**Kick-off: CO2 laser system for glaucoma surgery**

Eye departments want to thin the sclera with a scanned CO2 beam under the microscope they already own. We will build a mobile laser cabinet, a control unit and a beam unit for that microscope. Hospitals buy through specialist distributors. It is a premium product: cost matters less than accuracy and safety. Plan for 120 systems a year.

**At the eye**
- Up to 28 W, in a field of 1 to 4 mm each way, resting at most 400 µs on a spot.
- The surgeon can move the field 10 mm from the centre of view and set the focus by hand.
- The objective has f = 200 mm and a round mount, 52 mm across and 7 mm long. Keep 140 mm free above the eye, and hang no more than 1 kg on the microscope.

**In theatre**
- The objective stands 1000 to 1400 mm above the floor, up to 800 mm from the cabinet's middle.
- Whatever carries the beam there must follow by hand. People lean on it: 20 N at the free end, 40 N on the half nearer the cabinet.
- Cabinet with control unit: at most 500 mm wide and 900 mm deep. The system weighs at most 55 kg without the microscope.
- It is wheeled through 2000 mm doorways and over 1 in 12 ramps, and wiped with disinfectant.
- Supply: 230 V, 600 W.

**Safety and service**
- Lifting the foot ends the beam without software. If the scan stalls, the beam is off within 2 ms.
- IEC 60601-1 applies, including the sideways push of 15% of the weight, or a warning sign.
- The laser source wears out and is changed without disturbing the rest of the beam path. The control unit is exchanged by hand.

We are a precision machining and sheet-metal shop. There is no money for injection moulds, and two fitters do all assembly and alignment.

---

## What the theatre asks in numbers

The load cases are 20 N at the free end of the beam path, 40 N nearer the cabinet, and the path's own weight. The optics must deliver 28 W after every mirror.

## Carrying the beam to a microscope that moves

**1. A jointed arm with seven mirrors.** A hollow fibre would be lighter, but it loses power at each bend and spoils the spot. Seven joints let the end take any place and angle. A 40 W tube with 74% passed by all the optics gives 29 W.

**2. The scanner sits after the arm.** In the cabinet it would be better protected, but then every turn of a joint would turn the pattern on the eye.

**3. The tube stands upright under the arm.** Lying down, 700 mm of glass would take most of the allowed depth and need another mirror. Upright, its beam runs straight through shutter and combiner into the post.

**4. Reach.** The links are 762 and 436 mm, and the shoulder is 1242 mm up. With the upper tube level and the forearm dropping to 1000 mm, the wrist is 762 + √(436² − 242²) = 1125 mm out. The farthest microscope is 890 mm from the post, which stands 90 mm off centre.

## Joints that survive a leaning hand

**5. Bearing spacing follows leverage.** No joint has a motor; the microscope leads the arm.
- Elbow (J3, J4): 20 N at up to 550 mm is 11 N m, and the weight beyond adds about 2 N m. Over 22 mm between thin 20 × 27 × 4 bearings that is 0.6 kN, of 0.73 kN rated. The wrist's 12 mm spacing would give 1.1 kN here and fail, so the elbow has longer knuckles.
- Wrist (J5 to J7): 20 N at up to 135 mm, over 12 mm, is 0.2 kN on the same bearings.
- Post (J1): 40 N at 770 mm plus 7 N m of weight is 38 N m. Over 48 mm that is 0.8 kN, of 2.4 kN for 20 × 32 × 7 bearings.
- Shoulder (J2): three of the larger bearings, two of them next to the end stop. I estimate 1.7 kN on one bearing with 50 N at the elbow against the stop; this is to be tested.

**6. A torsion spring balances the arm.** The arm's moment is about 7.1 N m when level. A counterweight on a 150 mm lever would weigh 7.1/(9.81 × 0.15) = 4.8 kg, high on a narrow cart. Five turns of 4.5 mm wire at 45 mm mean diameter give 206 000 × 4.5⁴/(64 × 45 × 5) = 5.9 N m/rad, a little less with the legs. The spring can't match a sine curve, so the released arm floats at about 66° from upright instead of staying anywhere.

**7. A thick upper tube.** It is 25 mm across with a 3 mm wall. With 6.8 N of elbow, forearm and wrist at its end, the slope there is FL²/2EI = 1.6 mrad; a 1.5 mm wall gives 2.7. Its bonded ends have 0.02 mm of play over 26 mm, so a fitting leans 0.8 mrad at most.

## A field placed under the surgeon's view

**8. Two galvanometers ahead of an f = 200 lens.** A 4 mm field needs 4/(2 × 200) = 0.01 rad of mirror travel. Mirror and shaft have about 8 × 10⁻⁹ kg m², so 22 mN m crosses the whole field in √(4 × 0.01 × 8 × 10⁻⁹/0.022) = 0.12 ms.

**9. The folding mirror stands at the edge of the view**, its pivot 29 mm off the microscope's axis, in a gimbal with two levers. It is dichroic, as its near edge reaches into the view. It tilts 4.3° one way and 4.5° the other, which moves the spot about 27 and 18 mm.

**10. A micrometer moves scanner and lens together** by 5 mm each way. The eye lies about 38 + 180 = 218 mm behind the lens, and the widening beam focuses at about 216 mm. That uses 2 to 3 mm and leaves only about 2 mm in one direction.

**11. A ring dovetail holds the unit.** The adapter drops through the bore, and two thumb screws slide it 3 mm under a lip. A third screw holds if they slacken. A union nut couples the arm, so neither side has to turn.

## A narrow cabinet that keeps its optics straight

**12. The optics hang from one deck.** A 60 × 10 mm aluminium spine hangs from the 10 mm deck that also carries the arm. Its foot pins slide in rubber bushes. Bolted at both ends to the steel frame, it would be forced by 11 × 10⁻⁶ × 1014 × 20 = 0.2 mm over 20 K.

**13. Footprint against tipping.** Castors at ±160 mm make the base 452 mm wide with wheels and pedals turned out. I estimate that a blocked cart tips at 45 N, about 10% of its weight. Reaching 15% for a push about 1200 mm up would need 0.05 × 1200 = 60 mm more on each side, about 570 mm in all if the castors move out. I keep the width for wheeling and accept the no-pushing sign, which is stuck on the top in front of the stop button. In use, lockable fold-out feet on both sides must widen the stance by more than 60 mm a side and also bear ahead of the front castors; their reach has to be worked out for pushes from every side.

**14. Wet, hot and live parts are separated.** A sheet hood walls transformer and inlet off from the water. Fans draw room air through the front vents, and it leaves by 24 slots at the back. Up to 350 − 40 = 310 W of heat leaves the high-voltage supply and tube.

**15. The beam ends in hardware.** The pedal's contact carries the current of the spring-closed shutter and the high voltage's enable relay. A 0.5 ms watchdog on the scan cuts a supply that is off within 1 ms.

## Making 120 a year without moulds

- **Shells and pods:** vacuum-formed 3 mm flame-retardant ABS, then routed. This needs cheap tools, but it asks for draft and for separate glued beads where a pod would lock on its tool.
- **Frame:** laser-cut steel and 20 mm square tube, welded. The control unit's cradle and case walls are aluminium sheet, and the case's end panels are milled.
- **Knuckles, beam unit bodies, deck:** milled 6061. Both ports of a knuckle are bored in the block before shaping, while it can still be clamped squarely; only the shoulder's long sleeve is turned.
- **Spindles and spacers:** turned 303 stainless. Inner spacers are ground 0.04 mm shorter than the outer ones, which takes the play out of each pair.
- **Parking clip and scanner cover:** PA12 printed from powder, as neither justifies a tool.
- **Bought:** tube, supplies, pump, fans, optics, galvanometers, drivers, bearings, micrometer, screen, castors, pedal, no-pushing sign.

The scanner cable runs outside the arm, with slack at each joint. Most cabinet leads drop through grommeted slots in the shelves. The laser board's plugs are keyed by series and pin count, so unlike leads can't be swapped.

## Order of assembly and service

1. Weld the frame; fit castors, transformer, most water parts, fans, supplies and board.
2. Build spine, shutter, combiner and deck on the bench and lower them in. Slide the clamped tube in from the left.
3. Fit the post with the first knuckle, then the front shell, the screen with its screws from behind, the rear shell, pods, cradle and control unit.
4. Bond the arm's tubes in a jig. Screw the links together outward from the post, fitting each mirror in turn.
5. Build the beam unit and couple it; fill, align, and test the interlocks.

A worn tube leaves to the left in its saddles while deck and arm stay put. The cabinet's skin and the left stays must come off first, which is slow.

## Verdict against the brief

- 28 W at the eye: not yet shown. The 29 W rests on an estimated 74%, and the tube weakens with age; both have to be measured, and a stronger tube chosen if they fall short.
- Field and 400 µs: the mirrors are fast enough by calculation, 0.12 ms across the field. Settling and dwell are to be measured, as the watchdog only trips at 500 µs.
- Field moved 10 mm: met, 18 mm in the weaker direction.
- Focus by hand: the micrometer sets it, but 1% on the lens's focal length would take the 2 mm spare one way. The barrel's length has to suit the measured lens.
- 52 mm mount: met by the adapter's socket, 52.1 mm across and 8 mm deep for 7 mm.
- 140 mm free: met, 155 mm under the pitch lever at its lowest.
- 1 kg on the microscope: probably missed with the forearm level. The beam unit is estimated at 0.8 kg, and the forearm's free end adds up to 2/0.55 = 4 N, so about 1.2 kg in all; to be weighed. At least 0.2 kg must come out of ring plate, scanner block and wrist joints; how far they can be pocketed before the optics bend has to be worked out.
- Reach: met, with 235 mm left for wrist and beam unit, which take about 200 mm at most.
- Follows by hand: to be tested.
- Leaning loads: missed, as the cart tips. Bearings of post, elbow and wrist met by calculation; shoulder to be tested. The neck of J2's spindle, 19.2 mm over a 17 mm bore, sees 40 × 762/268 = 114 MPa; notch and tightening have still to be added. Pushed sideways with 40 N at a raised elbow, the blocked cart tips without its feet: 40 × 2.0 = 80 N m, against 45 × 1.2 = 54 N m. Pushed forward it tips too: front castors trailing backward bear 194 − 24 = 170 mm ahead of the middle, which gives 45 × 9.81 × 0.17 = 75 N m at most, as the control unit hangs in front. With the feet, to be tested once their reach is worked out.
- 500 × 900 mm: met, 452 × 785 mm with the handle swung out, if the feet stay within 500 mm, folded and in use. A castor trailing inward bears 160 − 24 = 136 mm from the middle, so the feet must bear beyond 136 + 60 = 196 mm, of 250 mm allowed.
- 55 kg: estimated 45 kg without the fold-out feet, to be weighed.
- 2000 mm doorway: met by calculation, about 1975 mm with the arm parked and locked 20° over the cabinet. Upright, at about 2020 mm, it would not pass.
- Ramps: the cart stays upright on 1 in 12, as even a centre of mass 1200 mm up shifts only 100 mm, of 136 mm to the castors. Two thumb screws lock J1 and J2; to be tested.
- Disinfectant: seam seals and mirror gaskets are provided; to be tested.
- 230 V, 600 W: the two supplies are rated 350 + 156 = 506 W, which leaves 94 W for their losses and the transformer's; to be measured.
- Foot release without software: met by the circuit.
- Off within 2 ms: met by calculation for a stopped pattern, 0.5 + 1 = 1.5 ms. For a stuck mirror the driver's ready output must drop within 1 ms; to be tested.
- IEC 60601-1: 15% push missed, so the no-pushing sign on the top stands in for it, as the brief allows; the rest to be tested.
- Source change: met, with the dismantling named above.
- Control unit exchange: met; unplugged, it lifts 75 mm out of its cradle.
- No injection moulds: met, with formed shells and printed parts.
- 120 a year by two fitters: open. At 220 working days they have 2 × 220/120 = 3.7 fitter-days a system; assembly and alignment have to be timed against that. Cost: not costed.

The model that follows still has neither the feet nor the lighter beam unit and wrist. Both hold up its release: a leaning hand could topple the cart, and the microscope would carry too much.

design.py (build123d, millimetres) builds the pieces and their assembly, and ends with product, the parts list, where each made piece names the folder of its shop programs. Its other words: bodies: what moves as one, the first standing still; joins: how the copies of a body hold; joints: a tree, each at 0 in the pose drawn; stops: copies that meet at the end of a range; couples: gears, screws, belts and cables; springs: their two ends; cables: drawn only; order: each copy with the way it comes from, and how far; show: about six seconds of the product at work; beside: lies by the product; yearly: how many are made in a year; spec: the ratings, loads, sizes and flows of such a product; drives: what moves each axis; tools: tool points with their payload; unit: two parts of one bought reducer or screw. Part 1 of 5:

FILE: design.py
"""CO2 laser glaucoma surgery system: laser cabinet, seven-mirror arm, control unit and beam unit."""
from collections import defaultdict
from functools import cache
from math import acos, asin, atan2, cos, degrees, hypot, pi, radians, sin, sqrt, tan
from types import SimpleNamespace

from build123d import *


# ================================================================ sizes
PITCH = {2: 0.4, 2.5: 0.45, 3: 0.5, 4: 0.7, 5: 0.8, 6: 1, 8: 1.25, 12: 1.75}
CLEAR = {2: 2.2, 2.5: 2.9, 3: 3.4, 4: 4.5, 5: 5.5, 6: 6.6, 8: 8.4, 12: 12.5}
LEAD_IN, SLIP, RUN, BOND = 0.3, 0.02, 0.04, 0.1     # chamfer; play of a located, a running and a bonded fit
PRESS = 0.02                                        # a dowel's hole is reamed this much under

# ---- cabinet skin
SKIN, SEAM = 3, 0.5                                 # wall of the formed shells, and half the gap between them
SEAM_LAP, SEAM_T, SEAM_SQUEEZE, SEAM_UNDER = 12, 1.5, 0.2, 3.5      # T-section seal: its lap under each shell, and how far under their faces
SKIRT_Z, LOBE_Z, SIDE_DRAFT = 48, 97, 3
# tower sections: height, half width, front, its bow, front corner, back
TOWER = [(0, 166, 154, 0, 85, 175, 85), (400, 166, 154, 0, 85, 175, 85), (500, 171, 151, 2, 66, 168, 68),
         (620, 177, 146, 4, 48, 160, 50), (700, 180, 141, 5, 38, 155, 40), (770, 180, 141, 5, 38, 155, 40),
         (865, 182, 134, 6, 24, 150, 28), (1005, 181, 120, 6, 22, 146, 25), (1200, 165, 100, 6, 22, 138, 25)]
TOWER_STEP = 50
TOP_Z, TOP_CROWN, TOP_DRAFT, TOP_EDGE = 1161, 1400, 3, 7
POST_X, POST_HOLE, POST_SEAL = -90, 50, (51.5, 1153, 8)             # foam collar in the hole: diameter, underside, height
SCREEN_AT, SCREEN_LEAN = (0, -117, 1009), 5
RECESS, RECESS_DEPTH, RECESS_R, RECESS_DRAFT, RECESS_FLOOR_R, RECESS_RIM_R = (266, 198), 16, 9, 3, 6, 7
SCOOP_W, SCOOP_H = 130, 11
VESA, SCREEN_CABLE = 75, 16                         # VESA 75 pattern of the screen and its cable hole
CASE_AT, CASE_LEAN = (0, -260, 849), 17             # rear top edge of the control unit
NOSE_W, NOSE_H, NOSE_DROP, NOSE_BACK, NOSE_R, NOSE_BLEND, NOSE_DRAFT, NOSE_DEEP = 268, 44, 19, 4, 9, 7, 3, 165
VENT_Z, VENT_PITCH, VENT_W, VENT_RISE, VENT_VIEW = 357, 16, 7, 13.5, 35
VENT_START, VENT_LENGTHS = -60, [124] * 7 + [29] * 2
DISH_AT, DISH_R, DISH_LEAN, DISH_SLOPE, DISH_BLEND = (0, -131, 425), 260, 2.5, 25, 4        # the hollow above the vents: the foot of its back, and its sloping sill
DISH_H = 265                                        # it ends behind the cradle
TONGUE_X, ARCH_Z, ARCH_R = 90, 126, 6               # below the arch only a tongue is left between the pods
OUTLET_W, OUTLET_ZS = 130, [*range(250, 380, 16), *range(470, 600, 16), *range(980, 1070, 16)]      # air outlets at the back: cooler, supplies and top
WINDOW, WINDOW_Z, WINDOW_R = (124, 60), 170, 6      # window round the connectors
BACK_SCREW_X, BACK_SCREW_Z, BACK_HOLE = 105, 1104, 6                # the holes leave room for the shell to grow
BACK_WASHER = (12, 4.3, 1.6)                        # DIN 7349: 1 N m presses the shell with 15 MPa
NOSE_SCREW_X, NOSE_SCREW_Y, NOSE_PLATE = 80, 24, (200, 20)          # two M5 screws hold the cradle's hook on a steel plate in the nose
STOP_AT, STOP_D, KEY_AT, KEY_D = (65, 113), 22, (10, 113), 19       # stop button and key switch on the top
SIGN_AT, SIGN_D, SIGN_T = (38, 55), 50, 0.5         # the no-pushing sign in front of them
POD_X, POD_SIDE, POD_TIPS, POD_TIP_ANGLE, POD_TIP_R = 75, 186, (-244, 316), 47, 13
POD_EDGE_Z, POD_SLOPE, POD_DRAFT, POD_EDGE_R, POD_BLEND = 180, 28, 1.5, 8, 6
COLLAR_Z, COLLAR_RISE, COLLAR_GAP, COLLAR_STEP, COLLAR_R, COLLAR_BOW = 258, 14, 1, 13, 4.5, 800
BEAD_T, BEAD_R = 6, 4                               # the rounded return at each pod's front edge
WELL_FRONT, WELL_BACK, WELL_X = -60, 192, 92        # wheel arches
BLOCK, BLOCK_L = 20, 28                             # glue blocks inside the shells
POD_BLOCK_YS, SHELL_BLOCK_X = (-125, 160), 56
BEZEL, BEZEL_T, BEZEL_R, BEZEL_LIP, PICTURE = (256, 188), 11, 5, 4, (220, 166)
LCD, LCD_T = (240, 178), 13                         # 10.4 inch panel
STRAP_Z, STRAP_W, STRAP_T = 735, 50, 1.5
STRAP_YS, STRAP_SLOT, STRAP_END = (-200, -186), 4, -95              # the two slots in each wing, and how far each end is folded back

# ---- frame and what it carries
BASE_Z, BASE_T, BASE_X, BASE_YS, OUTRIGGER_X, OUTRIGGER_R = 98, 6, 152, (-148, 169), 178, 14
FLOOR_Z = BASE_Z + BASE_T
CASTOR_X, CASTOR_YS, WHEEL_D, WHEEL_W, WHEEL_GAP, CASTOR_TRAIL = 160, (-194, 264), 75, 16, 22, 24
CASTOR_TURNS = [140, 205, 65, 110]                  # the way each castor trails
UPRIGHT, UPRIGHT_WALL, UPRIGHT_X, UPRIGHT_YS = 20, 1.5, 135, (-55, 85)
FRAME_W, FRAME_D, FRAME_Y = 2 * UPRIGHT_X + UPRIGHT, UPRIGHT_YS[1] - UPRIGHT_YS[0] + UPRIGHT, sum(UPRIGHT_YS) / 2
FRAME_FRONT, FRAME_BACK = FRAME_Y - FRAME_D / 2, FRAME_Y + FRAME_D / 2
SHELF_T, SHELF_ZS, TOP_PLATE_Z, WELD_GAP = 4, (440, 650, 830), 1118, 0.05
SHAFT, SHAFT_AT, GATE_W = (86, 104), (-83, 13), 60  # the window for spine and laser tube, and the gate by which the tube leaves to the left
STAY_HOLES, STAY_L, STAY_LEG, STAY_BAR, STAY_NOSE = (274, 75), 46.5, 14, 12, 3
STAY_SLOT = (25, 40)                                # behind the stay's nose
CABLE_SLOT, CABLE_SLOT_AT, GROMMET_WALL = (90, 14), (38, 84), 1.5
UNIT_AT, UNIT_HOLES, HIGH_VOLTAGE, LOW_VOLTAGE = (42, 8), 110, (144, 97, 167), (159, 97, 30)
TAB_W, TAB_L = 24, 22
THIN_T = 2
FAN, FAN_T, FAN_HOLES, FAN_Z, FAN_BORE = 120, 25, 105, 310, 114     # 120 mm fans
RADIATOR, RADIATOR_SPOUT = (272, 120, 30), (114, 25, 12)            # its spouts: to each side, before its back, and their length
BULKHEAD_W, LID_Z, LID_L, LID_CORNER = 307, 396, 66, 65             # the fan plate and its lid shut the front vents off from the rest of the cabinet
DUCT_SEAL, DUCT_SQUEEZE, HOSE_D, HOSE_GROMMET = 12, 3, 8, 11
BRACKET_H = 110
PANEL, PANEL_Y, PANEL_FOOT = (140, 76), 169, 80
INLET_X, INLET, INLET_HOLES = -30, (48, 28), 40     # IEC C14 inlet with fuses and switch
SOCKET_D, SOCKET_AT = 12, [(18, 12), (44, 12), (18, -14)]           # M12 x 1 sockets: pedal, remote interlock, control unit
SOCKET_NOSE, PLUG_L, PLUG_RISE, PLUG_TAIL = 9, 40, 18, 24           # M12 plugs: the straight one's length, the angled one's height and tail
COVER_SWITCH_AT, EARTH_AT = (20, -48), (-40, 135)                   # the switch stands under the window, where the rear shell presses it
TRANSFORMER_AT, TRANSFORMER, TRANSFORMER_DISH = (62, 40), (140, 70), 6
TANK_AT, TANK, PUMP_AT, PUMP, FLOW_AT, FLOW, FOOT = (-45, -104), (120, 52, 130), (78, -98), (44, 44, 50), (-37, 20), (22, 60, 26), 7
LEDGE_AT, CONTACTOR, HEADER = (-85, 80), (50, 26, 50), (50, 26, 110)                # behind the spine: contactor on the lowest shelf, header tank on the highest
HEADER_BACK, SIGHT, SIGHT_Z, SIGHT_R, FILLER_D = 143, (30, 70), 904, 6, 16
HOOD_XS, HOOD_YS, HOOD_Z, HOOD_WALL_YS, HOOD_FOOT, HOOD_SCREWS = (-8, 123), (-30, 164), 190, (-24, 105), 15, [(20, -42), (105, -42)]
DECK_T, DECK_HOLES, DECK_HOLES_AT = 10, (230, 132), (0, 12)
DECK_Z = TOP_PLATE_Z + SHELF_T
SPINE, SPINE_Y, SPINE_HOLES = (60, 10), 50, 36
SPINE_FLOAT, FOOT_PIN, FOOT_PIN_GRIP, FOOT_BUSH = 4, (5, 30), 14, 9                 # the spine hangs this far clear of the base
LASER_D, LASER_L, LASER_Z, PAD_T, PAD_SQUEEZE = 55, 700, 245, 2, 0.2
LASER_NECK, SPOUT_D, SPOUT_AT, SPOUT_REACH, ELECTRODE_Y = (26, 30), 6, 50, 40, -20
BOOT_D, BOOT_FLOOR, HV_LEAD = 54, 6, 6
CLAMP_ZS, CLAMP_W, CLAMP_T, CLAMP_HOLES, CLAMP_CAP, CLAMP_GAP = (335, 760), 80, 20, 69, 35, 0.5
SADDLE_LIFT, JACK_SPAN = 2, 12                      # each saddle stands off the spine on two jack screws
COMBINER_Z, COMBINER_BLOCK, COMBINER_D, COMBINER_T, COMBINER_BORE, COMBINER_HOLES = 1075, 34, 20, 2, 12, 22
DIODE_D, DIODE_L, DIODE_X, DIODE_LAND, DIODE_BOSS = 9, 20, 8, 3, (20, 10)
SHUTTER_Z, SOLENOID, SOLENOID_HOLES, SHUTTER_ARM, SHUTTER_W, SHUTTER_FLAG, SHUTTER_SWING = 1022, (28, 22), 18, 16, 14, 44, 25
DUMP_Z, DUMP = 979, (36, 16)                        # where the shut flag throws the beam on the spine
GUARD_T, GUARD_ZS, GUARD_FRONT, GUARD_FACET, GUARD_SCREW_ZS = 1.5, (955, 1112), -28, 15, (975, 1090)
BOARD_T, LASER_BOARD, SPACER_H = 1.6, (124, 124), 10
FRONT_ROW = ("detector", "shutter", "aiming", "screen", "key", "stop")      # these headers lie along the board's front edge, the others square to it
LASER_PLUGS = {**{name: (10 * k - 45, 44) for k, name in enumerate(("cover", "remote", "pedal", "link", "flow", "left fan", "right fan", "pump", "enable", "24 V"))},
               **{name: (16 * k - 40, -46) for k, name in enumerate(FRONT_ROW)},
               "24 V drives": (55, -14), "contactor": (-55, 22), "dump": (-55, -4)}
# JST series and pin count key each lead to its own header. Only like leads share one: the dry contacts of the stop chain, and fans and pump
JST_PITCH = {"PH": 2, "XH": 2.5, "XA": 2.5, "VH": 3.96}
LASER_HEADERS = {"detector": ("PH", 2), "dump": ("PH", 3), "enable": ("PH", 4), "flow": ("PH", 5), "aiming": ("XA", 2), "shutter": ("XA", 4), "contactor": ("XA", 5),
                 "24 V": ("VH", 2), "24 V drives": ("VH", 3), "screen": ("VH", 4), "stop": ("XH", 4), "pedal": ("XH", 5), "link": ("XH", 6),
                 **dict.fromkeys(("key", "cover", "remote"), ("XH", 2)), **dict.fromkeys(("left fan", "right fan", "pump"), ("XH", 3))}
# Leads of more than two cores: flow switch and thermistor; shutter coil and end switch; a keypad's row and four keys; a display's supply and I2C bus;
# a galvanometer's coil and position detector
FLOW_CORES, SHUTTER_CORES, KEYPAD_CORES, DISPLAY_CORES, GALVO_CORES = 4, 4, 5, 4, 7
CORE_COLOURS = ("red", "black", "white", "blue", "yellow", "grey", "green")
PEDAL_AT = (250, 560, 0)
CORD_D, COIL_AT, COIL_R, COIL_TURNS, COIL_RISE = 5, (70, 440, 0), 96, 3.75, 5.5      # the pedal's 3 m cord; its spare length lies coiled behind the cabinet

# ---- control unit
CASE_W, CASE_D, CASE_H, CASE_T, CASE_R = 246, 120, 176, 2, 3
END_RIM, END_PLUG, END_WALL, END_SKIN, FIELD, FIELD_DEPTH = 6, 10, 9, 3, (228, 96), 2
CASE_SCREW_Y, CASE_SCREW_X = -14, 100
CASE_BEVEL, CASE_SLOT, CASE_SLOT_ZS = 18, (13, 3), range(-28, -98, -7)      # the bevelled front corners carry the vents
CASE_SOCKETS = [(-62, -130), (-62, -100)]           # scanner and link
SCANNER_SOCKET_D = 16                               # M16 x 1
KEYPAD, KEYPAD_XS, DISPLAY, DISPLAY_X, METER, METER_X = (44, 76), (-86, 88), (58, 64), -27, (22, 64), 50
STOP_PIN = 3
PIVOT_AT, PIVOT_D, PIVOT_T, PIVOT_PIN, PIVOT_STOP_R, PIVOT_CAP, PIVOT_STUD = (-60, -28), 32, 7, 10, 11, (26, 4), (11, 4)
HANDLE_L, HANDLE_W, HANDLE_T, HANDLE_BAR, HANDLE_ANGLE, HANDLE_SWING = 135, 22, 8, 14, 44, 134
WIDE_WAVE_GAP = 0.85                                # for a DIN 137 washer M10, up to 0.8 thick when flat
CRADLE_T, CRADLE_PLAY, CRADLE_FRONT, CRADLE_HOOK, CRADLE_WING_X, CRADLE_WING_ZS, CRADLE_TAB = 2, 2, 66, 28, 136, (-166, -88), (50, 14)
CRADLE_WING_TOP, CRADLE_CHEEK_ZS, CRADLE_CHEEK = 780, (-80, -30), 20
SCAN_BOARD, SCAN_BOARD_AT, SCAN_BOARD_HOLES, STANDOFF_H = (120, 80), (-48, -66), (110, 70), 10
SCAN_PLUGS = {"left keypad": (-38, 33), "display": (-14, 33), "meter": (10, 33), "right keypad": (34, 33), "link": (52, 14),
              "X driver": (-30, -33), "Y driver": (30, -33)}
DRIVER, DRIVER_AT, DRIVER_HOLES = (62, 42, 26), [(-78, -135), (-8, -135)], 50
CASE_SUPPLY, CASE_SUPPLY_AT, CASE_SUPPLY_HOLES = (82, 99, 30), (68, -85), 55

SHOULDER_Z, SHOULDER, UPPER_ARM, OFFSET, FOREARM, OUTLET = 1242, 107, 762, 54, 436, 52
POSE = [100, 105, -177, 95, 11, 162, 161, -53]
APERTURE, MIRROR_D, MIRROR_T, MIRROR_GAP, JOINT_GAP = 17, 25, 3, 0.5, 0.5
GASKET_BORE, GASKET_T = 24, 0.8                     # self-adhesive foam, squeezed to the gap under each mirror's cap
SPINDLE_D, NUT_D, NUT_NOSE, NUT_T, NUT_PITCH, NOSE_T, KEY_SLOT = 20, 23.5, 22.2, 2.5, 0.5, 0.5, (1.5, 0.8)
CAP_T, PULL_ANGLES, PUSH_ANGLES = 5.5, (50, 130, 270), (90, 230, 310)
# J5 to J7 have 6704 bearings 12 apart: 30 N at the arm's outlet load each with 0.34 of its 0.73 kN at most
SMALL = SimpleNamespace(name="Wrist", series="Wrist", d=32, leg_in=35.5, leg_out=18, socket=20, socket_pitch=0.5, socket_depth=6, room=24.5, seat=17, race=27, width=4, rows=2,
                        inner=22.4, spacer=8, shoulder=22.2, spigot=5.1, ring=28, ring_pitch=0.5, screw=2, screw_r=14.25, screw_depth=3,
                        grub=3, grub_at=3)
ELBOW = SimpleNamespace(**{**vars(SMALL), "name": "Elbow", "leg_in": 45.5, "spacer": 18})
ELBOW_OFFSET = ELBOW.leg_out + JOINT_GAP + ELBOW.leg_in             # from J3's mirror to J4's, and so from the upper tube to the parked forearm
# The shoulder has three 6804 bearings over 48, two of them next to its stop. Of their 2.4 kN, 50 N at the elbow ask 0.9 along its axis, and 1.7 on the stop
BIG = SimpleNamespace(name="Shoulder", series="Shoulder", d=46, leg_in=78, leg_out=27, socket=28, socket_pitch=0.75, socket_depth=9, room=26, seat=18.5, race=32, width=7, rows=3,
                      inner=23.8, spacer=34, shoulder=23.4, spigot=13.5, ring=33, ring_pitch=0.75, screw=3, screw_r=18, screw_depth=5,
                      grub=4, grub_at=4.5)
# The first knuckle holds the head of the post's spindle, and the nose of the shoulder's
TURRET = SimpleNamespace(**{**vars(BIG), "leg_in": 42, "leg_out": 28.5, "socket": 20, "socket_pitch": 0.5, "socket_depth": 14.5, "rows": 2, "spacer": 5, "grub_at": 11})
POST_FLANGE, POST_FLANGE_T, POST_HOLES, POST_SCREWS, POST_PILOT, POST_GRUB_TURN, POST_GRUB_AT = 76, 6, 64, (40, 160, 280), (30, 3), 15, 16
# J1's 6804 bearings stand 48 apart in the post: the arm and 50 N at the elbow, 45 N m, load each with 0.94 of its 2.4 kN
POST_SPACER = 41
# The spring balances the arm alone, which is uncoupled before the beam unit leaves the microscope. It gives 5.6 N m a radian against 7.1 N m x sin of the lean:
# let go, the arm floats at 66 degrees and never reaches its stop; with the forearm in the parking clip (5.3 N m x sin) it stands upright.
# It works both ways, so it is stress-relieved after coiling, and sees 1080 MPa at the forward stop and 1200 at the back, 61% and 68% of the wire's strength.
# Both its straight legs are locked in reamed holes, so the coil takes a pure moment and stands free. Wound to the stop its bore is 40.1, of which the sleeve fills 87%
# and the collar 91%, and it passes them by 1.6; unwound to the back stop it passes the cover by 1.1. A coil 0.4 off its diameter still leaves 0.6.
SPRING_WIRE, SPRING_R, SPRING_PITCH, SPRING_TURNS, SPRING_LEG = 4.5, 22.5, 7, 5, 13     # radius and pitch as fitted, turns when slack
SEAT_BORE, SEAT_RIM, SEAT_WEB, SEAT_LUG, SEAT_NOTCH = 37.6, 4.5, 1.5, (18.5, 7.7), 6    # the spring's two seats; the lug's inner face and its top
LEG_HOLE, LEG_CHAMFER, LEG_GRUB, LEG_GRUB_L, LEG_GRUB_AT = (4.53, 14), 0.5, 3, 6, 9
SEAT_FLAT, FLAT_L, FLAT_ANGLES = 21, 5, (135, 270)  # the flats that key the seats on the turret and the shoulder knuckle
SHOULDER_BODY, SLEEVE_D, SLEEVE_COLLAR, SLEEVE_RAMP = 33.5, 35, (36.6, 6), 2        # beyond its body the shoulder knuckle runs on through the spring as a sleeve
SPRING_ROOM = SHOULDER - SHOULDER_BODY - TURRET.leg_out
COVER_D, COVER_WALL, COVER_LIP = 62, 1, 4           # wide enough for the unwound coil at its upper tolerance
SEAT_D = COVER_D - 2 * (COVER_WALL + JOINT_GAP)
SHOULDER_SWING, DOG_ANGLE, DOG_AT, DOG_BORE, DOG_DEEP, GROOVE_RS, GROOVE_CORNER = 90, 60, 150, 33.2, 8, (14.8, 20), 1.6     # the shoulder's stop
# For wheeling, a thumb screw on the post and one on the shoulder press a brass tip on their joint's inner spacer. 0.8 N m by hand hold 2.3 N m, where a ramp of
# 10 degrees asks 0.9 of the parked arm. Locked at a lean of 20 degrees over the cabinet, the arm stands 1975 high and passes a door
LOCK_D, LOCK_L, LOCK_TIP, LOCK_HEAD, LOCK_AT, LOCK_PLAY, LOCK_TURNS = 5, 20, (3.5, 5), (16, 4), 3.5, 0.5, (70, 180)
PRELOAD = 0.04                                      # each inner spacer is ground so much shorter than the outer, which takes the play out of the pair
FULL_TURN, WRIST_RANGE = [-180, 180], [-215, 91]    # no knuckle but J2 has a stop: J7 turns all round too, until a microscope is fitted and meets the forearm
# The spring bends the upper tube in one plane, so the shoulder's mirror is set for a lean of 65 degrees; 20 more or less move the beam 0.7 at the scanner.
UPPER_D, UPPER_WALL, FORE_D, FORE_WALL, TUBE_GRIP = 25, 3, 22, 1.5, 26
# Each tube's ends are turned so much under its size, on one axis, and faced. Bonded with 0.02 of play, a fitting leans 0.8 mrad at most: 0.5 at the scanner
TUBE_REGISTER = 0.5
CONE_L, CONE_TIP, CONE_SPIGOT, ELBOW_SLEEVE, ELBOW_COLLAR, TAPER_L, TAPER_TIP = 62, 28, 7.8, (28, 35), (31, 14), 42, 25
OUTLET_D, OUTLET_THREAD = 24, (20, 1, 10)           # M20 x 1 arm connection
OUTLET_BORE, FERRULE_THREAD, FERRULE_NECK, FERRULE_FLANGE, FERRULE_PILOT, UNION_WALL = 12, (15, 0.5, 8), 16.6, (18.6, 2), (15, 3), 3
BAND_W, BAND_T, BAND_AT, BAND_TURNS = 18, 2, (545, 240), (140, 180)
CLIP_TURN, CLIP_WEB, CLIP_GRIP, CLIP_MOUTH = 168, 6, 0.4, 18.5      # the parking clip's jaw lies behind the upper tube
CABLE_D, GROMMET_D, CABLE_BEND = 6, 8, 3.3          # the scanner cable and its grommet; every cable's bends in diameters

# ---- beam unit, measured from the middle of the viewing bore on its top face
RING_XS, RING_W, RING_H, RING_NOSE, RING_R, VIEW_D = (-35, 78), 70, 31, (22, 18), 8, 55.5
CAVITY_XS, CAVITY_W, CAVITY_R = (10, 51), 62, 5.5
RAIL_POCKET_X, RAIL_ROOF, LIP_R = 30, 2.5, 32       # the cavity rises for the gimbal's rail only outside the dovetail's lip
CLAMP_SCREW_Z, THUMB_ANGLES, GRUB_ANGLE, THUMB_L, GRUB_L = -3.5, (129, 231), 180, 24, 12
THUMB_HEAD, KNURL_PITCH = (10, 5), 1.2
# A 60 degree ring dovetail: it drops through the viewing bore, and the two thumb screws slide it under the lip on the scanner's side.
# The lip is 4.3 high, runs over 160 degrees and hooks 2.5, and 1.4 opposite each thumb screw; each screw's point hooks 1.4
DOVETAIL_D, DOVETAIL_DEEP, DOVETAIL_LEAN, SCOPE_X = 55, 6.5, 30, 3
# Of the tube's 40 W the combiner, seven arm mirrors, both scan mirrors, lens and folding mirror pass 74%: 29 W at the eye, for settings to 28 W.
# The lens focuses the tube's widening beam at 216; the eye, 200 under the objective, lies 219 behind it, within the 5 mm that the focus moves each way.
BEAM_Z, GIMBAL_X, GIMBAL_Z, THROW = -19.5, 32, -17.5, 178
FOLD = 45 - degrees(atan2(GIMBAL_X - SCOPE_X, THROW)) / 2       # the folded beam meets the microscope's axis in its focal plane
FOLD_MIRROR, CARRIER_T, CARRIER_BAR, CARRIER_ARM = (26, 36, 3), 6, (8, 12), 5
RAIL_T, CHEEK_D, CHEEK_T, GIMBAL_W, CARRIER_PIN = 4, 19, 5, 60, 4
TRUNNION_D, TRUNNION_BORE, TRUNNION_FLANGE, REAR_TRUNNION_D, REAR_HEAD = 14, 11, (20, 2), 8, (20, 4)
# Thin wave springs, each set by a shoulder screw, press the gimbal with 20 N and the carrier with 27 N: 0.3 N at a lever's tip move either,
# and its friction is seven times its unbalance or more
PITCH_WAVE, SIDE_WAVE, WAVE_T, WAVE_PRESS, REAR_THREAD = (14, 8.4, 0.85), (9, 4.3, 0.6), 0.15, 0.04, 5      # outside, inside and fitted height
HUB_D, HUB_T, HUB_WALL, LEVER_ARM, LEVER_BLOCK, CROSS_W = 18, 11, 2, (35, 10, 7), (9, 20), 3.4
LEVER_D, LEVER_LS, LEVER_THREAD, LEVER_DROOP, SIDE_SWING, PITCH_STOP = 3, (65, 48), 4, 18, 4.5, (20, 6)
BLOCK_HOLES, BLOCK_HOLE = 14, (3.5, 3)
FOCUS_TRAVEL, MICROMETER_PITCH, MICROMETER_Y = 5, 0.5, -52
GUIDE_D, GUIDE_L, GUIDE_GRIPS, GUIDES = 5, 50, (19, 13), [(-26, -6.5), (27, -25.5)]
# The beam arrives 7.3 across; the scanner's 11 x 10.3 opening passes 99% of it, and 98% when it is 0.7 off centre.
SCAN_X, SCAN_Z, GALVO_D, GALVO_L, GALVO_REACH, SCAN_MIRROR = 96, -3.5, 15, 29, 8, (11, 14.5, 1)
# Each galvanometer is pushed home on its collar, turned by the slot in its tail until the aiming spot is centred, and clamped all round by a cap
GALVO_NOSE, GALVO_COLLAR, GALVO_CAP, GALVO_CAP_GAP, GALVO_SCREWS, GALVO_EAR, LEAD_SLOT = 20, 17, (24.6, 9.8), 0.5, 19.8, 7.5, 6.4
GALVO_SEAT = GALVO_REACH + GALVO_NOSE
SCAN_XS, SCAN_YS, SCAN_LEDGE, SCAN_TOP, SCAN_BACK, SCAN_SHELF = (RING_XS[1] + FOCUS_TRAVEL, 109, 137), (-43, -16, 14), -11.5, 8, 33, -17
SCAN_BEAM, SCAN_LEG_END, LID_TOP, LID_WALL, LID_PLAY, LID_R = 11, SCAN_X + GALVO_SEAT, 14, 1.5, 0.2, 2
LID_CABLE_AT, LID_SCREW_YS, LID_SCREW_Z, GALVO_LEAD_AT = (127, 7), (-36, -15), 3.5, (SCAN_X, -34)
LENS_D, LENS_T, BARREL_D, BARREL_L, BARREL_THREAD, LENS_RING_T = 15, 4, 19, 20, (14, 0.5, 5), 3
COUPLING_D, COUPLING_Y, COUPLING_THREAD, COUPLING_FLATS, BOSS_Y = 22, 28, (16, 0.5, 11), 19, 24
STUD_L, RELIEF = 3.8, 1.1                           # the lens barrel's threaded nose, and the relief behind each fine thread
ANVIL_XS, ANVIL_FOOT, ANVIL_UNDER, ANVIL_FRONT, ANVIL_SCREWS = (54, 64, 75), 8, 6, -60, 21
ANVIL_TOP, ANVIL_SLIT, ANVIL_PINCH = 9, 1, 5.5      # its top and its pinch screw, above the spindle
STEM_D, STEM_CLAMP_XS, STEM_CLAMP_FRONT, STEM_FOOT, STEM_SCREW_XS, STEM_SCREW_Z = 9.5, (84, 93, 108), -62, 2.5, (87.5, 104.5), -27.5
STEM_UNDER, STEM_TOP, STEM_PINCH, STEM_SLIT = 7, 11, 7.5, 1       # its underside, top and pinch screw, from the stem
MICROMETER = SimpleNamespace(spindle=6.35, tip=65, stem=82, sleeve=97, sleeve_d=12, thimble=112, thimble_d=15, floor=130, collar=134, knurl=150, end=162)
ADAPTER_D, ADAPTER_H, ADAPTER_BORE, ADAPTER_SOCKET, ADAPTER_FLANGE = 62, 12, 42, (52, 8), (69, 3)

# ---- the hospital's microscope, in the beam unit's frame
OBJECTIVE_D, BODY_ZS, BODY_WS, BODY_YS, SPLITTER_ZS, SPLITTER_W = 58, (32, 79, 98, 114), (76, 62), (-36, 70), (145, 166, 181), 78
ZOOM_Z, ZOOM_DROOP, PORT_Z = 55, 13, 123
EYES, EYE_AT, EYE_RISE, EYE_L, PRISM_D, PRISM_L, WIDTH_KNOB_AT = 57, (-50, 200), 40, 70, 46, 28, (-30, 210)
AIDE_X, AIDE_LEAN, AIDE_ZS, AIDE_D, AIDE_RISE, AIDE_EYES = 126, 8, (23, 68, 97, 133), 46, 36, [(182, -28, 226), (222, 26, 216)]

# ================================================================ frames and drawing helpers
LOW = (Align.CENTER, Align.CENTER, Align.MIN)
HIGH = (Align.CENTER, Align.CENTER, Align.MAX)
CUT = Mode.SUBTRACT
RIGHT, LEFT, BACK, FRONT, UP, DOWN = (1, 0, 0), (-1, 0, 0), (0, 1, 0), (0, -1, 0), (0, 0, 1), (0, 0, -1)
SCREEN = Plane(SCREEN_AT, RIGHT, (0, -cos(radians(SCREEN_LEAN)), sin(radians(SCREEN_LEAN))))
CASE = Location(CASE_AT, (CASE_LEAN, 0, 0))
MITRE = Rot(0, -45, 0)                              # a knuckle's mirror face, z outward
GIMBAL = Location((GIMBAL_X, 0, GIMBAL_Z), (0, -FOLD, 0))           # x up the folding mirror's slope, z behind it


def facing(point, way):
    """A place whose z points out of a face."""
    way = Vector(way).normalized()
    return Plane(point, Vector(RIGHT) - way * way.X if abs(way.X) < 0.99 else Vector(BACK) - way * way.Y, way).location


def polar(r, angle, z=0):
    return Vector(r * cos(radians(angle)), r * sin(radians(angle)), z)


def corners(w, h, at=(0, 0), z=0):
    return [Vector(at[0] + i * w / 2, at[1] + k * h / 2, z) for i in (-1, 1) for k in (-1, 1)]


def slab(xs, ys, zs, mode=Mode.ADD):
    """A box between two values on each axis."""
    with Locations([(sum(xs) / 2, sum(ys) / 2, sum(zs) / 2)]):
        return Box(*(abs(b - a) for a, b in (xs, ys, zs)), mode=mode)


def rod(d, start, way, length, mode=Mode.ADD):
    with Locations(facing(start, way)):
        return Cylinder(d / 2, length, align=LOW, mode=mode)


def drill(d, depth, lead_in=0):
    """A hole down from the current places."""
    Cylinder(d / 2, depth, align=HIGH, mode=CUT)
    if lead_in:
        Cone(d / 2, d / 2 + lead_in, lead_in, align=HIGH, mode=CUT)


def tap(d, depth, pitch=None):
    """A blind thread, with the core hole under it."""
    pitch = pitch or PITCH[d]
    drill(d, depth)
    drill(d - pitch, depth + 2 * pitch)


def outline(*points):
    """A polygon; a third number rounds that corner."""
    with BuildSketch() as sketch:
        Polygon(*[p[:2] for p in points], align=None)
        for x, y, r in (p for p in points if len(p) > 2):
            fillet(sketch.vertices().sort_by_distance((x, y, 0))[0], r)
    return sketch.sketch


def contour(*points):
    """Half the section of a turned piece, as (diameter, z); a third number chamfers that corner."""
    with BuildSketch() as sketch:
        Polygon(*[(p[0] / 2, p[1]) for p in points], align=None)
        for d, z, c in (p for p in points if len(p) > 2):
            chamfer(sketch.vertices().sort_by_distance((d / 2, z, 0))[0], c)
    return Plane.XZ * sketch.sketch


def fold(start, width, t, r, angle):
    """Adds a bend to a sheet that lies on the plane start and ends at its x axis; gives the plane on which the sheet goes on."""
    hinge = Axis(start.from_local_coords((0, 0, t + r if angle > 0 else -r)), start.x_dir * (1 if angle > 0 else -1))
    edge = Face(Wire.make_polygon([start.from_local_coords(p) for p in ((-width / 2, 0, 0), (width / 2, 0, 0), (width / 2, 0, t), (-width / 2, 0, t))]))
    revolve(edge, hinge, abs(angle))
    turn = lambda v: v.rotate(Axis((0, 0, 0), hinge.direction), abs(angle))
    return Plane(hinge.position + turn(start.origin - hinge.position), start.x_dir, turn(start.z_dir))


def flange(start, width, t, r, angle, length, corner=2):
    """A bend and the straight leg after it; gives the leg's plane."""
    leg = fold(start, width, t, r, angle)
    end = [(width / 2, length, corner), (-width / 2, length, corner)] if corner else [(width / 2, length), (-width / 2, length)]
    extrude(leg * outline((-width / 2, 0), (width / 2, 0), *end), t, leg.z_dir)
    return leg


def edge_of(point, outward, up=UP):
    """The plane at a sheet's edge from which a bend starts."""
    return Plane(point, Vector(outward).cross(Vector(up)), up)


# ================================================================ cabinet skin
def tower_row(z):
    """The tower's sizes at a height, on curves through the rows that never overshoot them."""
    rates = [[(v - u) / (b[0] - a[0]) for u, v in zip(a, b)] for a, b in zip(TOWER, TOWER[1:])]
    slopes = [rates[0], *([2 * p * q / (p + q) if p * q > 0 else 0 for p, q in zip(a, b)] for a, b in zip(rates, rates[1:])), rates[-1]]
    k = max(i for i, row in enumerate(TOWER[:-1]) if row[0] <= z)
    h = TOWER[k + 1][0] - TOWER[k][0]
    t = (z - TOWER[k][0]) / h
    return [(1 + 2 * t) * (1 - t) ** 2 * a + t * (1 - t) ** 2 * h * p + t * t * (3 - 2 * t) * b + t * t * (t - 1) * h * q
            for a, b, p, q in zip(TOWER[k], TOWER[k + 1], slopes[k], slopes[k + 1])][1:]


def tower_edges(z, side, inset=0, past=0):
    """Half the tower's outline at a height, in front (side -1) or behind (1): flank, corner, face, corner, flank."""
    half, front, bow, front_r, back, back_r = tower_row(z)
    depth, r, bow = (front, front_r, bow) if side < 0 else (back, back_r, 0)
    draft = radians(SIDE_DRAFT)
    cy = depth - bow - r
    cx = half - r / cos(draft) - cy * tan(draft)
    turn, r = 2 * atan2(bow, cx), r - inset
    corner = [(cx + r * cos(a), cy + r * sin(a)) for a in (draft, (draft + radians(90) - turn) / 2, radians(90) - turn)]
    right = [(half - inset / cos(draft) + past * tan(draft), -past), *corner]
    p = [Vector(x, side * y, z) for x, y in right + [(0, depth - inset)] + [(-x, y) for x, y in right[::-1]]]
    face = Edge.make_three_point_arc(*p[3:6]) if bow > 0.01 else Edge.make_line(p[3], p[5])
    return [Edge.make_line(*p[:2]), Edge.make_three_point_arc(*p[1:4]), face, Edge.make_three_point_arc(*p[5:8]), Edge.make_line(*p[7:])]


def tower_plan(z, inset=0):
    return Face(Wire(tower_edges(z, -1, inset) + tower_edges(z, 1, inset)))


def roof(side):
    """The ridge of the crowned top, falling away from the seam."""
    return Location((0, 0, TOP_Z), (-side * TOP_DRAFT, 0, 0))


def on_roof(x, y):
    """The place on the rear shell's top above a point of the plan."""
    return roof(1) * Pos(0, y, -TOP_CROWN) * Rot(0, degrees(asin(x / TOP_CROWN)), 0) * Pos(0, 0, TOP_CROWN)


def on_back(x, z):
    """The place on the rear shell's flat face."""
    lean = (tower_row(z + 1)[4] - tower_row(z - 1)[4]) / 2
    return facing((x, tower_row(z)[4], z), (0, 1, -lean))


def scooped(size, r, scoop, grow=0):
    """A rounded rectangle with a shallow bow along its lower edge."""
    with BuildSketch() as sketch:
        Rectangle(*size)
        with BuildLine():
            bow = SagittaArc((-SCOOP_W / 2, -size[1] / 2), (SCOOP_W / 2, -size[1] / 2), -scoop)
            Line(bow @ 0, bow @ 1)
        make_face()
        fillet(sketch.vertices().filter_by(lambda v: abs(v.X) > 0.75 * SCOOP_W), r)
        fillet(sketch.vertices().filter_by(lambda v: abs(abs(v.X) - SCOOP_W / 2) < 0.01), SCOOP_W / 2)
        if grow:
            offset(amount=grow)
    return sketch.sketch


def nose_body(inset):
    """The console under the screen, on which the cradle hangs."""
    under, side = radians(CASE_LEAN + NOSE_DRAFT), radians(NOSE_DRAFT)
    with BuildPart() as nose:
        for y in (NOSE_BACK + inset, NOSE_DEEP):
            w = NOSE_W / 2 + (y - NOSE_BACK) * tan(side) - inset / cos(side)
            low = NOSE_DROP + NOSE_H + (y - NOSE_BACK) * tan(under) - inset / cos(under)
            with BuildSketch(Plane(CASE * Location((0, y, 0), (-90, 0, 0)))):
                Polygon((-w, NOSE_DROP + inset), (w, NOSE_DROP + inset), (w, low), (-w, low), align=None)
        loft(ruled=True)
        root = nose.faces().sort_by(Axis.Y)[-1].edges()
        fillet([e for e in nose.edges() if e not in root], NOSE_R - inset)
    return nose.part


def recess_body(inset):
    """The pocket in which the screen sits."""
    with BuildPart() as pocket:
        floor = SCREEN.offset(-RECESS_DEPTH - inset)
        extrude(floor * scooped(RECESS, RECESS_R, SCOOP_H, inset * (1 - tan(radians(RECESS_DRAFT)))), 2 * RECESS_DEPTH, taper=-RECESS_DRAFT)
        fillet(pocket.faces().sort_by(Axis.Y)[-1].edges(), RECESS_FLOOR_R + inset)
    return pocket.part


def dish_body(inset):
    """The shallow hollow in the front, from a sill above the vents to the cradle."""
    foot = Location(DISH_AT, (-DISH_LEAN, 0, 0))
    with BuildPart() as dish:
        with Locations(foot * Pos(0, -DISH_R, DISH_H / 2)):
            Cylinder(DISH_R + inset, 2 * DISH_H)
        for z, way in ((0, -1), (DISH_H, 1)):
            split(bisect_by=Plane(foot * facing((0, 0, z), (0, cos(radians(DISH_SLOPE)), way * sin(radians(DISH_SLOPE))))).offset(inset), keep=Keep.BOTTOM)
        split(bisect_by=Plane.XZ.offset(NOSE_DEEP + inset), keep=Keep.BOTTOM)
        fillet(dish.edges().filter_by(GeomType.ELLIPSE), DISH_BLEND + inset)
    return dish.part


@cache
def tower_body(side, inset=0, past=0):
    """The front (side -1) or rear half of the tower as a solid, inset from its outer face and running past the seam."""
    sections = [tower_edges(z, side, inset, past) for z in range(TOWER[0][0], TOWER[-1][0] + 1, TOWER_STEP)]
    with BuildPart() as crown:
        with Locations(roof(side) * Pos(0, 0, -TOP_CROWN)):
            Cylinder(TOP_CROWN - inset, TOP_Z, rotation=(90, 0, 0))
    half = Solid.make_loft([Wire([*e, Edge.make_line(e[-1] @ 1, e[0] @ 0)]) for e in sections]) & crown.part
    half = half.solids()[0]
    half = half.fillet(TOP_EDGE - inset, [e for e in half.edges() if (e @ 0.5).Z > BACK_SCREW_Z and side * (e @ 0.5).Y > 1])
    if side < 0:
        half = (half - recess_body(inset)).solids()[0]
        face = half.faces().filter_by(lambda f: len(f.inner_wires()) == 1)[0]
        half = half.fillet(RECESS_RIM_R - inset, face.inner_wires()[0].edges())
        dish = dish_body(inset)
        hollowed = half - dish
        half = hollowed.fillet(DISH_BLEND - inset, new_edges(half, dish, combined=hollowed))
        nose = nose_body(inset)
        whole = half + nose
        half = whole.fillet(NOSE_BLEND + inset, new_edges(half, nose, combined=whole))
    return half


def vent_view(hand, side=-1):
    """The plane from which a corner of the tower is routed; its x runs outward along the wall."""
    a = radians(VENT_VIEW)
    across, out = Vector(hand * cos(a), -side * sin(a), 0), Vector(hand * sin(a), side * cos(a), 0)
    return Plane(out * TONGUE_X * 0.5, across, across.cross(Vector(UP))), out


def vent_lines():
    """The ends of each vent's middle line in that view."""
    return [(Vector(VENT_START, VENT_Z - k * VENT_PITCH), Vector(VENT_START, VENT_Z - k * VENT_PITCH) + polar(length, VENT_RISE))
            for k, length in enumerate(VENT_LENGTHS)]


def arch_start(side):
    a = radians(VENT_VIEW)
    return TONGUE_X * cos(a) - tower_row(0)[1 if side < 0 else 4] * sin(a)


def corner_cuts(side):
    """What the router takes from both corners of a shell: the arch for the outrigger and, in front, the vents."""
    with BuildSketch() as cuts:
        add(outline((arch_start(side), 0), (POD_SIDE, 0), (POD_SIDE, ARCH_Z), (arch_start(side), ARCH_Z, ARCH_R)))
        for a, b in vent_lines() if side < 0 else []:
            SlotCenterPoint((a + b) / 2, b, VENT_W)
    return [Solid.extrude(view * face, out * POD_SIDE) for view, out in (vent_view(hand, side) for hand in (-1, 1)) for face in cuts.sketch.faces()]


def shell_blank(side):
    """A formed shell, trimmed at the seam and the skirt."""
    trim = Solid.make_box(2 * TOP_Z, TOP_Z, TOP_Z, Plane((-TOP_Z, SEAM if side > 0 else -TOP_Z - SEAM, SKIRT_Z)))
    return (tower_body(side) - tower_body(side, SKIN, 1)) & trim


def screen_holes():
    floor = SCREEN.offset(-RECESS_DEPTH).location
    return [floor * Pos(p) for p in corners(VESA, VESA)], floor


def nose_screws(z):
    return [Pos(hand * NOSE_SCREW_X, NOSE_SCREW_Y, z) for hand in (-1, 1)]


def make_front_shell():
    with BuildPart() as shell:
        add(shell_blank(-1).cut(*corner_cuts(-1)))
        rod(POST_HOLE, (POST_X, 0, DECK_Z), UP, POST_HOLE, CUT)
        screws, middle = screen_holes()
        with Locations(screws):
            Cylinder(CLEAR[4] / 2, 4 * SKIN, mode=CUT)
        with Locations(middle):
            Cylinder(SCREEN_CABLE / 2, 4 * SKIN, mode=CUT)
        with Locations([CASE * p for p in nose_screws(-NOSE_DROP)]):
            Cylinder(CLEAR[5] / 2, 4 * SKIN, mode=CUT)
    return shell.part


def make_rear_shell():
    with BuildPart() as shell:
        add(shell_blank(1).cut(*corner_cuts(1)))
        rod(POST_HOLE, (POST_X, 0, DECK_Z), UP, POST_HOLE, CUT)
        with BuildSketch(Plane.XZ.offset(-tower_row(0)[4])):
            with Locations([(0, z) for z in OUTLET_ZS]):
                SlotOverall(OUTLET_W, VENT_W)
            with Locations((0, WINDOW_Z)):
                RectangleRounded(*WINDOW, WINDOW_R)
        extrude(amount=tower_row(0)[4] / 2, both=True, mode=CUT)
        with Locations([on_back(x, BACK_SCREW_Z) for x in (-BACK_SCREW_X, BACK_SCREW_X)]):
            Cylinder(BACK_HOLE / 2, 4 * SKIN, mode=CUT)
        with BuildSketch(Plane.XZ.offset(-HEADER_BACK)):
            with Locations((LEDGE_AT[0], SIGHT_Z)):
                RectangleRounded(SIGHT[0] + 2, SIGHT[1] + 2, SIGHT_R + 1)
        extrude(amount=-4 * SKIN, mode=CUT)
        for at, d in ((STOP_AT, STOP_D), (KEY_AT, KEY_D)):
            with Locations(on_roof(*at)):
                Cylinder(d / 2 + 0.25, 4 * SKIN, mode=CUT)
    return shell.part


def seam_section(inset):
    """The tower's outline at the seam, seen from the front."""
    heights = range(TOWER[0][0], TOWER[-1][0] + 1, TOWER_STEP)
    with BuildSketch() as section:
        with BuildLine():
            flanks = [Spline([(hand * (tower_row(z)[0] - inset), z) for z in heights]) for hand in (-1, 1)]
            for end in (0, 1):
                Line(flanks[0] @ end, flanks[1] @ end)
        make_face()
        with Locations(Location((0, TOP_Z - TOP_CROWN), -90)):
            Circle(TOP_CROWN - inset, mode=Mode.INTERSECT)
        fillet(section.vertices().filter_by(lambda v: v.Y > BACK_SCREW_Z), TOP_EDGE - inset)
    return section.sketch


def make_seam_seal(hand):
    """Bonded into the front shell from the arch to the post: its web fills the seam, and the rear shell closes over its lap."""
    with BuildPart() as seal:
        for outer, half in ((0, SEAM + SEAM_SQUEEZE), (SEAM_UNDER, SEAM_LAP)):
            with BuildSketch(Plane.XZ):
                add(seam_section(outer))
                add(seam_section(SEAM_UNDER + SEAM_T * bool(outer)), mode=CUT)
            extrude(amount=half, both=True)
        split(bisect_by=Plane.XY.offset(ARCH_Z))
        split(bisect_by=Plane((POST_X, 0, 0), z_dir=(hand, 0, 0)))
        rod(POST_SEAL[0], (POST_X, 0, DECK_Z), UP, POST_HOLE, CUT)
    return seal.part


def make_duct_seal():
    """Stuck into the front shell: up from each arch and round the front above the vents. The fan plate's edges press into it."""
    w, y, z = DUCT_SEAL, FRAME_FRONT - THIN_T / 2, LID_Z + THIN_T / 2
    side, front, r = BULKHEAD_W / 2 - DUCT_SQUEEZE, FRAME_FRONT - 2 * THIN_T - LID_L + DUCT_SQUEEZE, LID_CORNER - DUCT_SQUEEZE
    with BuildPart() as seal:
        with BuildSketch(Plane.XY.offset(ARCH_Z)):
            add(tower_plan(0, SKIN))
            add(outline((-side, 0), (-side, front, r), (side, front, r), (side, 0)), mode=CUT)
            split(bisect_by=Plane.XZ.offset(-y - w / 2))
        extrude(amount=z + w / 2 - ARCH_Z, dir=UP)
        add(dish_body(SKIN), mode=CUT)
        slab((-POD_SIDE, POD_SIDE), (-POD_SIDE, y - w / 2), (0, z - w / 2), CUT)
    return seal.part


def make_nose_plate():
    with BuildPart() as plate:
        with BuildSketch():
            with Locations((0, NOSE_SCREW_Y)):
                RectangleRounded(*NOSE_PLATE, 3)
            with Locations(nose_screws(0)):
                Circle(2.5, mode=CUT)   # M5
        extrude(amount=SHELF_T)
    return plate.part


def collar_top(inset=0):
    return Plane((POD_X, 0, COLLAR_Z), BACK, (-sin(radians(COLLAR_RISE)), 0, cos(radians(COLLAR_RISE)))).offset(-inset)


def lobe_plan(inset):
    """The lobes' outline at the skirt: a straight side between two rounded points."""
    root, side, r, tip = POD_X - 2 * BLOCK, POD_SIDE - inset, POD_TIP_R - inset, radians(POD_TIP_ANGLE)
    front, back = POD_TIPS[0] + inset / tan(tip / 2), POD_TIPS[1] - inset / tan(tip / 2)
    run = (side - root) / tan(tip)
    return outline((root, front + run), (side, front, r), (side, back, r), (root, back - run))


def collar_plan(inset):
    with BuildSketch() as plan:
        add(tower_plan(0, inset - COLLAR_STEP))
        fillet(plan.vertices().filter_by(lambda v: abs(v.Y) < 1), COLLAR_BOW - inset)
    return plan.sketch


def drafted(plan, past):
    """A plan raised from the skirt, with the mould's draft."""
    with BuildPart() as prism:
        extrude(Plane.XY.offset(SKIRT_Z - past) * plan, COLLAR_Z + past, UP)
        draft(prism.faces().sort_by(Axis.Z)[1:-1], Plane.XY.offset(SKIRT_Z), POD_DRAFT)
    return prism.part

@cache
def pod_body(inset=0, past=0):
    """The right-hand pod as a solid: two pointed lobes under a sloping deck, and the collar round the tower."""
    with BuildPart() as lobes:
        add(drafted(lobe_plan(inset), past))
        deck = Plane((POD_SIDE, 0, POD_EDGE_Z), BACK, (sin(radians(POD_SLOPE)), 0, cos(radians(POD_SLOPE))))
        split(bisect_by=deck.offset(-inset), keep=Keep.BOTTOM)
        fillet(lobes.faces().sort_by(Axis.Z)[-1].edges().filter_by(lambda e: e.center().X > POD_X), POD_EDGE_R - inset)
    with BuildPart() as collar:
        add(drafted(collar_plan(inset), past))
        split(bisect_by=collar_top(inset), keep=Keep.BOTTOM)
        fillet(collar.faces().sort_by(Axis.Z)[-1].edges(), COLLAR_R - inset)
    with BuildPart() as pod:
        add([lobes.part, collar.part])
        split(bisect_by=Plane.YZ.offset(POD_X - BLOCK / 4))
        valley = new_edges(lobes.part, collar.part, combined=pod.part)
        fillet([e for e in valley if (e @ 0.5).X > POD_X - BLOCK / 5 and e.bounding_box().min.Z < COLLAR_Z - BLOCK and e.bounding_box().max.Z > SKIRT_Z + 1], POD_BLEND + inset)
        split(bisect_by=Plane.YZ.offset(POD_X - past))
    return pod.part


def wheel_arches():
    far = 2 * POD_SIDE
    return [outline((WELL_X, WELL_FRONT), (WELL_X, -far), (far, -far), (far, WELL_FRONT)), outline((0, WELL_BACK), (far, WELL_BACK), (far, far), (0, far))]


@cache
def make_right_pod():
    with BuildPart() as pod:
        add(pod_body())
        add(pod_body(SKIN, 1), mode=CUT)
        extrude(Plane.XY.offset(POD_EDGE_Z) * tower_plan(0, -COLLAR_GAP), POD_EDGE_Z, UP, mode=CUT)
        for arch in wheel_arches():
            extrude(arch, LOBE_Z, UP, mode=CUT)
    return pod.part


def make_left_pod():
    with BuildPart() as pod:
        add(mirror(make_right_pod(), Plane.YZ, mode=Mode.PRIVATE))
    return pod.part


def make_right_bead():
    """Closes the pod's front edge against the tower. It is glued on, as the pod would not leave its tool with it"""
    inner, outer = -TOWER[0][2] - COLLAR_GAP, -TOWER[0][2] - COLLAR_STEP
    top = outer + (COLLAR_Z - SKIRT_Z) * tan(radians(POD_DRAFT))
    with BuildPart() as bead:
        extrude(Plane.YZ.offset(POD_X - BOND) * outline((inner, SKIRT_Z), (outer, SKIRT_Z), (top, COLLAR_Z, COLLAR_R), (inner, COLLAR_Z)), BEAD_T, LEFT)
        fillet(bead.faces().sort_by(Axis.X)[0].edges().filter_by(lambda e: e.center().Y < inner - BOND and e.center().Z > SKIRT_Z + BOND), BEAD_R)
    return bead.part


def make_left_bead():
    with BuildPart() as bead:
        add(mirror(make_right_bead(), Plane.YZ, mode=Mode.PRIVATE))
    return bead.part


def make_glue_block():
    """The square end is glued to the rear shell, a long side to the front shell, and the slanted end to a pod's drafted side."""
    with BuildPart() as block:
        with BuildSketch(Plane.XZ):
            Polygon((-BLOCK_L / 2, 0), (BLOCK_L / 2, 0), (BLOCK_L / 2 - BLOCK * tan(radians(POD_DRAFT)), BLOCK), (-BLOCK_L / 2, BLOCK), align=None)
        extrude(amount=BLOCK / 2, both=True)
        with Locations(facing((0, 0, 0), DOWN)):
            drill(5, 10)        # takes an M4 heat-set insert
    return block.part


def make_bezel():
    with BuildPart() as bezel:
        extrude(scooped(BEZEL, BEZEL_R, BEZEL_LIP), -BEZEL_T)
        with BuildSketch():
            RectangleRounded(*PICTURE, 2.5)
        extrude(amount=-BEZEL_T, mode=CUT)
        with BuildSketch(Plane.XY.offset(LCD_T + BOND - RECESS_DEPTH)):
            RectangleRounded(LCD[0] + 1, LCD[1] + 1, 3.5)
        extrude(amount=-BEZEL_T, mode=CUT)
    return bezel.part


def make_screen():
    with BuildPart() as screen:
        with BuildSketch():
            RectangleRounded(*LCD, 4)
        extrude(amount=LCD_T)
        with Locations([facing(p, DOWN) for p in corners(VESA, VESA)]):
            drill(4, 8)
    return screen.part


# ================================================================ frame and laser
CASTORS = [(hand * CASTOR_X, y) for y in CASTOR_YS for hand in (-1, 1)]
UPRIGHTS = [(hand * UPRIGHT_X, y) for y in UPRIGHT_YS for hand in (-1, 1)]
POD_WALL = POD_SIDE - SKIN / cos(radians(POD_DRAFT)) - (FLOOR_Z - SKIRT_Z) * tan(radians(POD_DRAFT))
POD_BLOCKS = [(POD_WALL - BOND - BLOCK_L / 2, y) for y in POD_BLOCK_YS]
SHELL_BLOCK_YS = (SKIN + BOND + BLOCK / 2 - TOWER[0][2], TOWER[0][5] - SKIN - BOND - BLOCK_L / 2)      # the front blocks lie lengthwise on their shell, clear of the tank
SPINE_ENDS = [(POST_X + i * SPINE_HOLES / 2, SPINE_Y + SPINE[1] / 2) for i in (-1, 1)]
FLOOR_UNITS = {"Tank": (TANK_AT, TANK), "Pump": (PUMP_AT, PUMP), "Flow switch": (FLOW_AT, FLOW)}
FAN_XS = (-FAN / 2, FAN / 2)
GUARD_W = SPINE[0] + 2 * BOND


def feet(at, size):
    return [(at[0] + i * (size[0] / 2 + FOOT), at[1]) for i in (-1, 1)]


def make_base_plate():
    (front, back), (near, far) = BASE_YS, CASTOR_YS
    tip = tan(radians(POD_TIP_ANGLE))
    reach = OUTRIGGER_R / sin(radians(POD_TIP_ANGLE)) + (OUTRIGGER_X - CASTOR_X) / tip
    right = [(OUTRIGGER_X - (front - near + reach) * tip, front, BLOCK / 2), (OUTRIGGER_X, near - reach, OUTRIGGER_R - 2),
             (OUTRIGGER_X, WELL_FRONT - BLOCK, BLOCK / 2), (BASE_X, WELL_FRONT, BLOCK / 2), (BASE_X, FRAME_BACK, BLOCK / 2),
             (OUTRIGGER_X, FRAME_BACK + BLOCK, BLOCK / 2), (OUTRIGGER_X, far + reach, OUTRIGGER_R - 2),
             (TONGUE_X + BLOCK / 2, far + reach - (OUTRIGGER_X - TONGUE_X - BLOCK / 2) / tip, BLOCK / 2), (TONGUE_X + BLOCK / 2, back - 1, 2),
             (TONGUE_X - BLOCK, back)]
    with BuildPart() as plate:
        extrude(outline(*right, *[(-p[0], *p[1:]) for p in right[::-1]]), BASE_T, UP)
        with Locations(Pos(0, 0, BASE_T)):
            with Locations(CASTORS):
                drill(CLEAR[12], BASE_T)
            with Locations([(hand * x, y) for hand in (-1, 1) for x, y in POD_BLOCKS + [(SHELL_BLOCK_X, y) for y in SHELL_BLOCK_YS]]):
                drill(CLEAR[4], BASE_T)
            with Locations(SPINE_ENDS):
                drill(FOOT_BUSH, BASE_T)
            with Locations([EARTH_AT, *HOOD_SCREWS, *[p for at, size in FLOOR_UNITS.values() for p in feet(at, size)]]):
                drill(4, BASE_T)        # M4
            with Locations(TRANSFORMER_AT):
                drill(6, BASE_T)        # M6
    return plate.part


def make_upright():
    with BuildPart() as tube:
        with BuildSketch():
            RectangleRounded(UPRIGHT, UPRIGHT, 2 * UPRIGHT_WALL)
            RectangleRounded(UPRIGHT - 2 * UPRIGHT_WALL, UPRIGHT - 2 * UPRIGHT_WALL, UPRIGHT_WALL, mode=CUT)
        extrude(amount=TOP_PLATE_Z - FLOOR_Z)
        rod(3, (0, 0, UPRIGHT), RIGHT, UPRIGHT, CUT)        # vents the welded tube
    return tube.part


def frame_plan():
    with BuildSketch() as plan:
        with Locations((0, FRAME_Y)):
            RectangleRounded(FRAME_W, FRAME_D, 2)
        with Locations(SHAFT_AT):
            RectangleRounded(*SHAFT, 4, mode=CUT)
        with Locations(CABLE_SLOT_AT):
            SlotOverall(*CABLE_SLOT, mode=CUT)
    return plan.sketch


def make_shelf():
    with BuildPart() as shelf:
        with BuildSketch():
            add(frame_plan())
            with Locations(UPRIGHTS):
                Rectangle(UPRIGHT + 2 * WELD_GAP, UPRIGHT + 2 * WELD_GAP, mode=CUT)
            with Locations((-UPRIGHT_X, 0)):
                Rectangle(2 * UPRIGHT, GATE_W, mode=CUT)
            with Locations([*corners(UNIT_HOLES, UNIT_HOLES, UNIT_AT), *corners(*STAY_HOLES), *feet(LEDGE_AT, HEADER)]):
                Circle(2, mode=CUT)     # M4
        extrude(amount=SHELF_T)
    return shelf.part


def make_flank_stay():
    """Slid out on a shelf until its nose, x = 0, backs both shells at their seam; on the left it also bridges the shelf's gate."""
    inner, outer = (STAY_HOLES[1] / 2 + i * STAY_LEG / 2 for i in (-1, 1))
    half = [(0, SEAM_LAP), (-STAY_NOSE, 2 * SEAM_LAP), (-STAY_NOSE, outer, 2), (-STAY_L, outer, 2), (-STAY_L, inner, 2), (-STAY_NOSE - STAY_BAR, inner, 2)]
    with BuildPart() as stay:
        with BuildSketch():
            add(outline(*half, *[(p[0], -p[1], *p[2:]) for p in half[::-1]]))
            with Locations([(-sum(STAY_SLOT) / 2, i * STAY_HOLES[1] / 2) for i in (-1, 1)]):
                SlotCenterToCenter(STAY_SLOT[1] - STAY_SLOT[0], CLEAR[4], mode=CUT)
        extrude(amount=THIN_T)
    return stay.part


def make_mains_hood():
    """Roofs transformer and inlet, and walls them off from tank, pump and hoses; a leak runs off the base plate's open edges."""
    (left, right), (front, back), t = HOOD_XS, HOOD_YS, GUARD_T
    roof, drop = left + 2 * t, HOOD_Z - t - FLOOR_Z
    with BuildPart() as hood:
        extrude(Plane.XY.offset(HOOD_Z) * outline((roof, front), (right, front), (right, back, 2 * HOOD_FOOT), (roof, back)), t, UP)
        slab((left, roof), HOOD_WALL_YS, (HOOD_Z, HOOD_Z + t))
        flange(edge_of((left, sum(HOOD_WALL_YS) / 2, HOOD_Z), LEFT), HOOD_WALL_YS[1] - HOOD_WALL_YS[0], t, t, -90, drop)
        wall = flange(edge_of(((roof + right) / 2, front, HOOD_Z), FRONT), right - roof, t, t, -90, drop - 2 * t, 0)
        flange(Plane(wall.location * Pos(0, drop - 2 * t, 0)), right - roof, t, t, 90, HOOD_FOOT)
        with Locations([(*p, FLOOR_Z + t) for p in HOOD_SCREWS]):
            drill(CLEAR[4], t)
    return hood.part
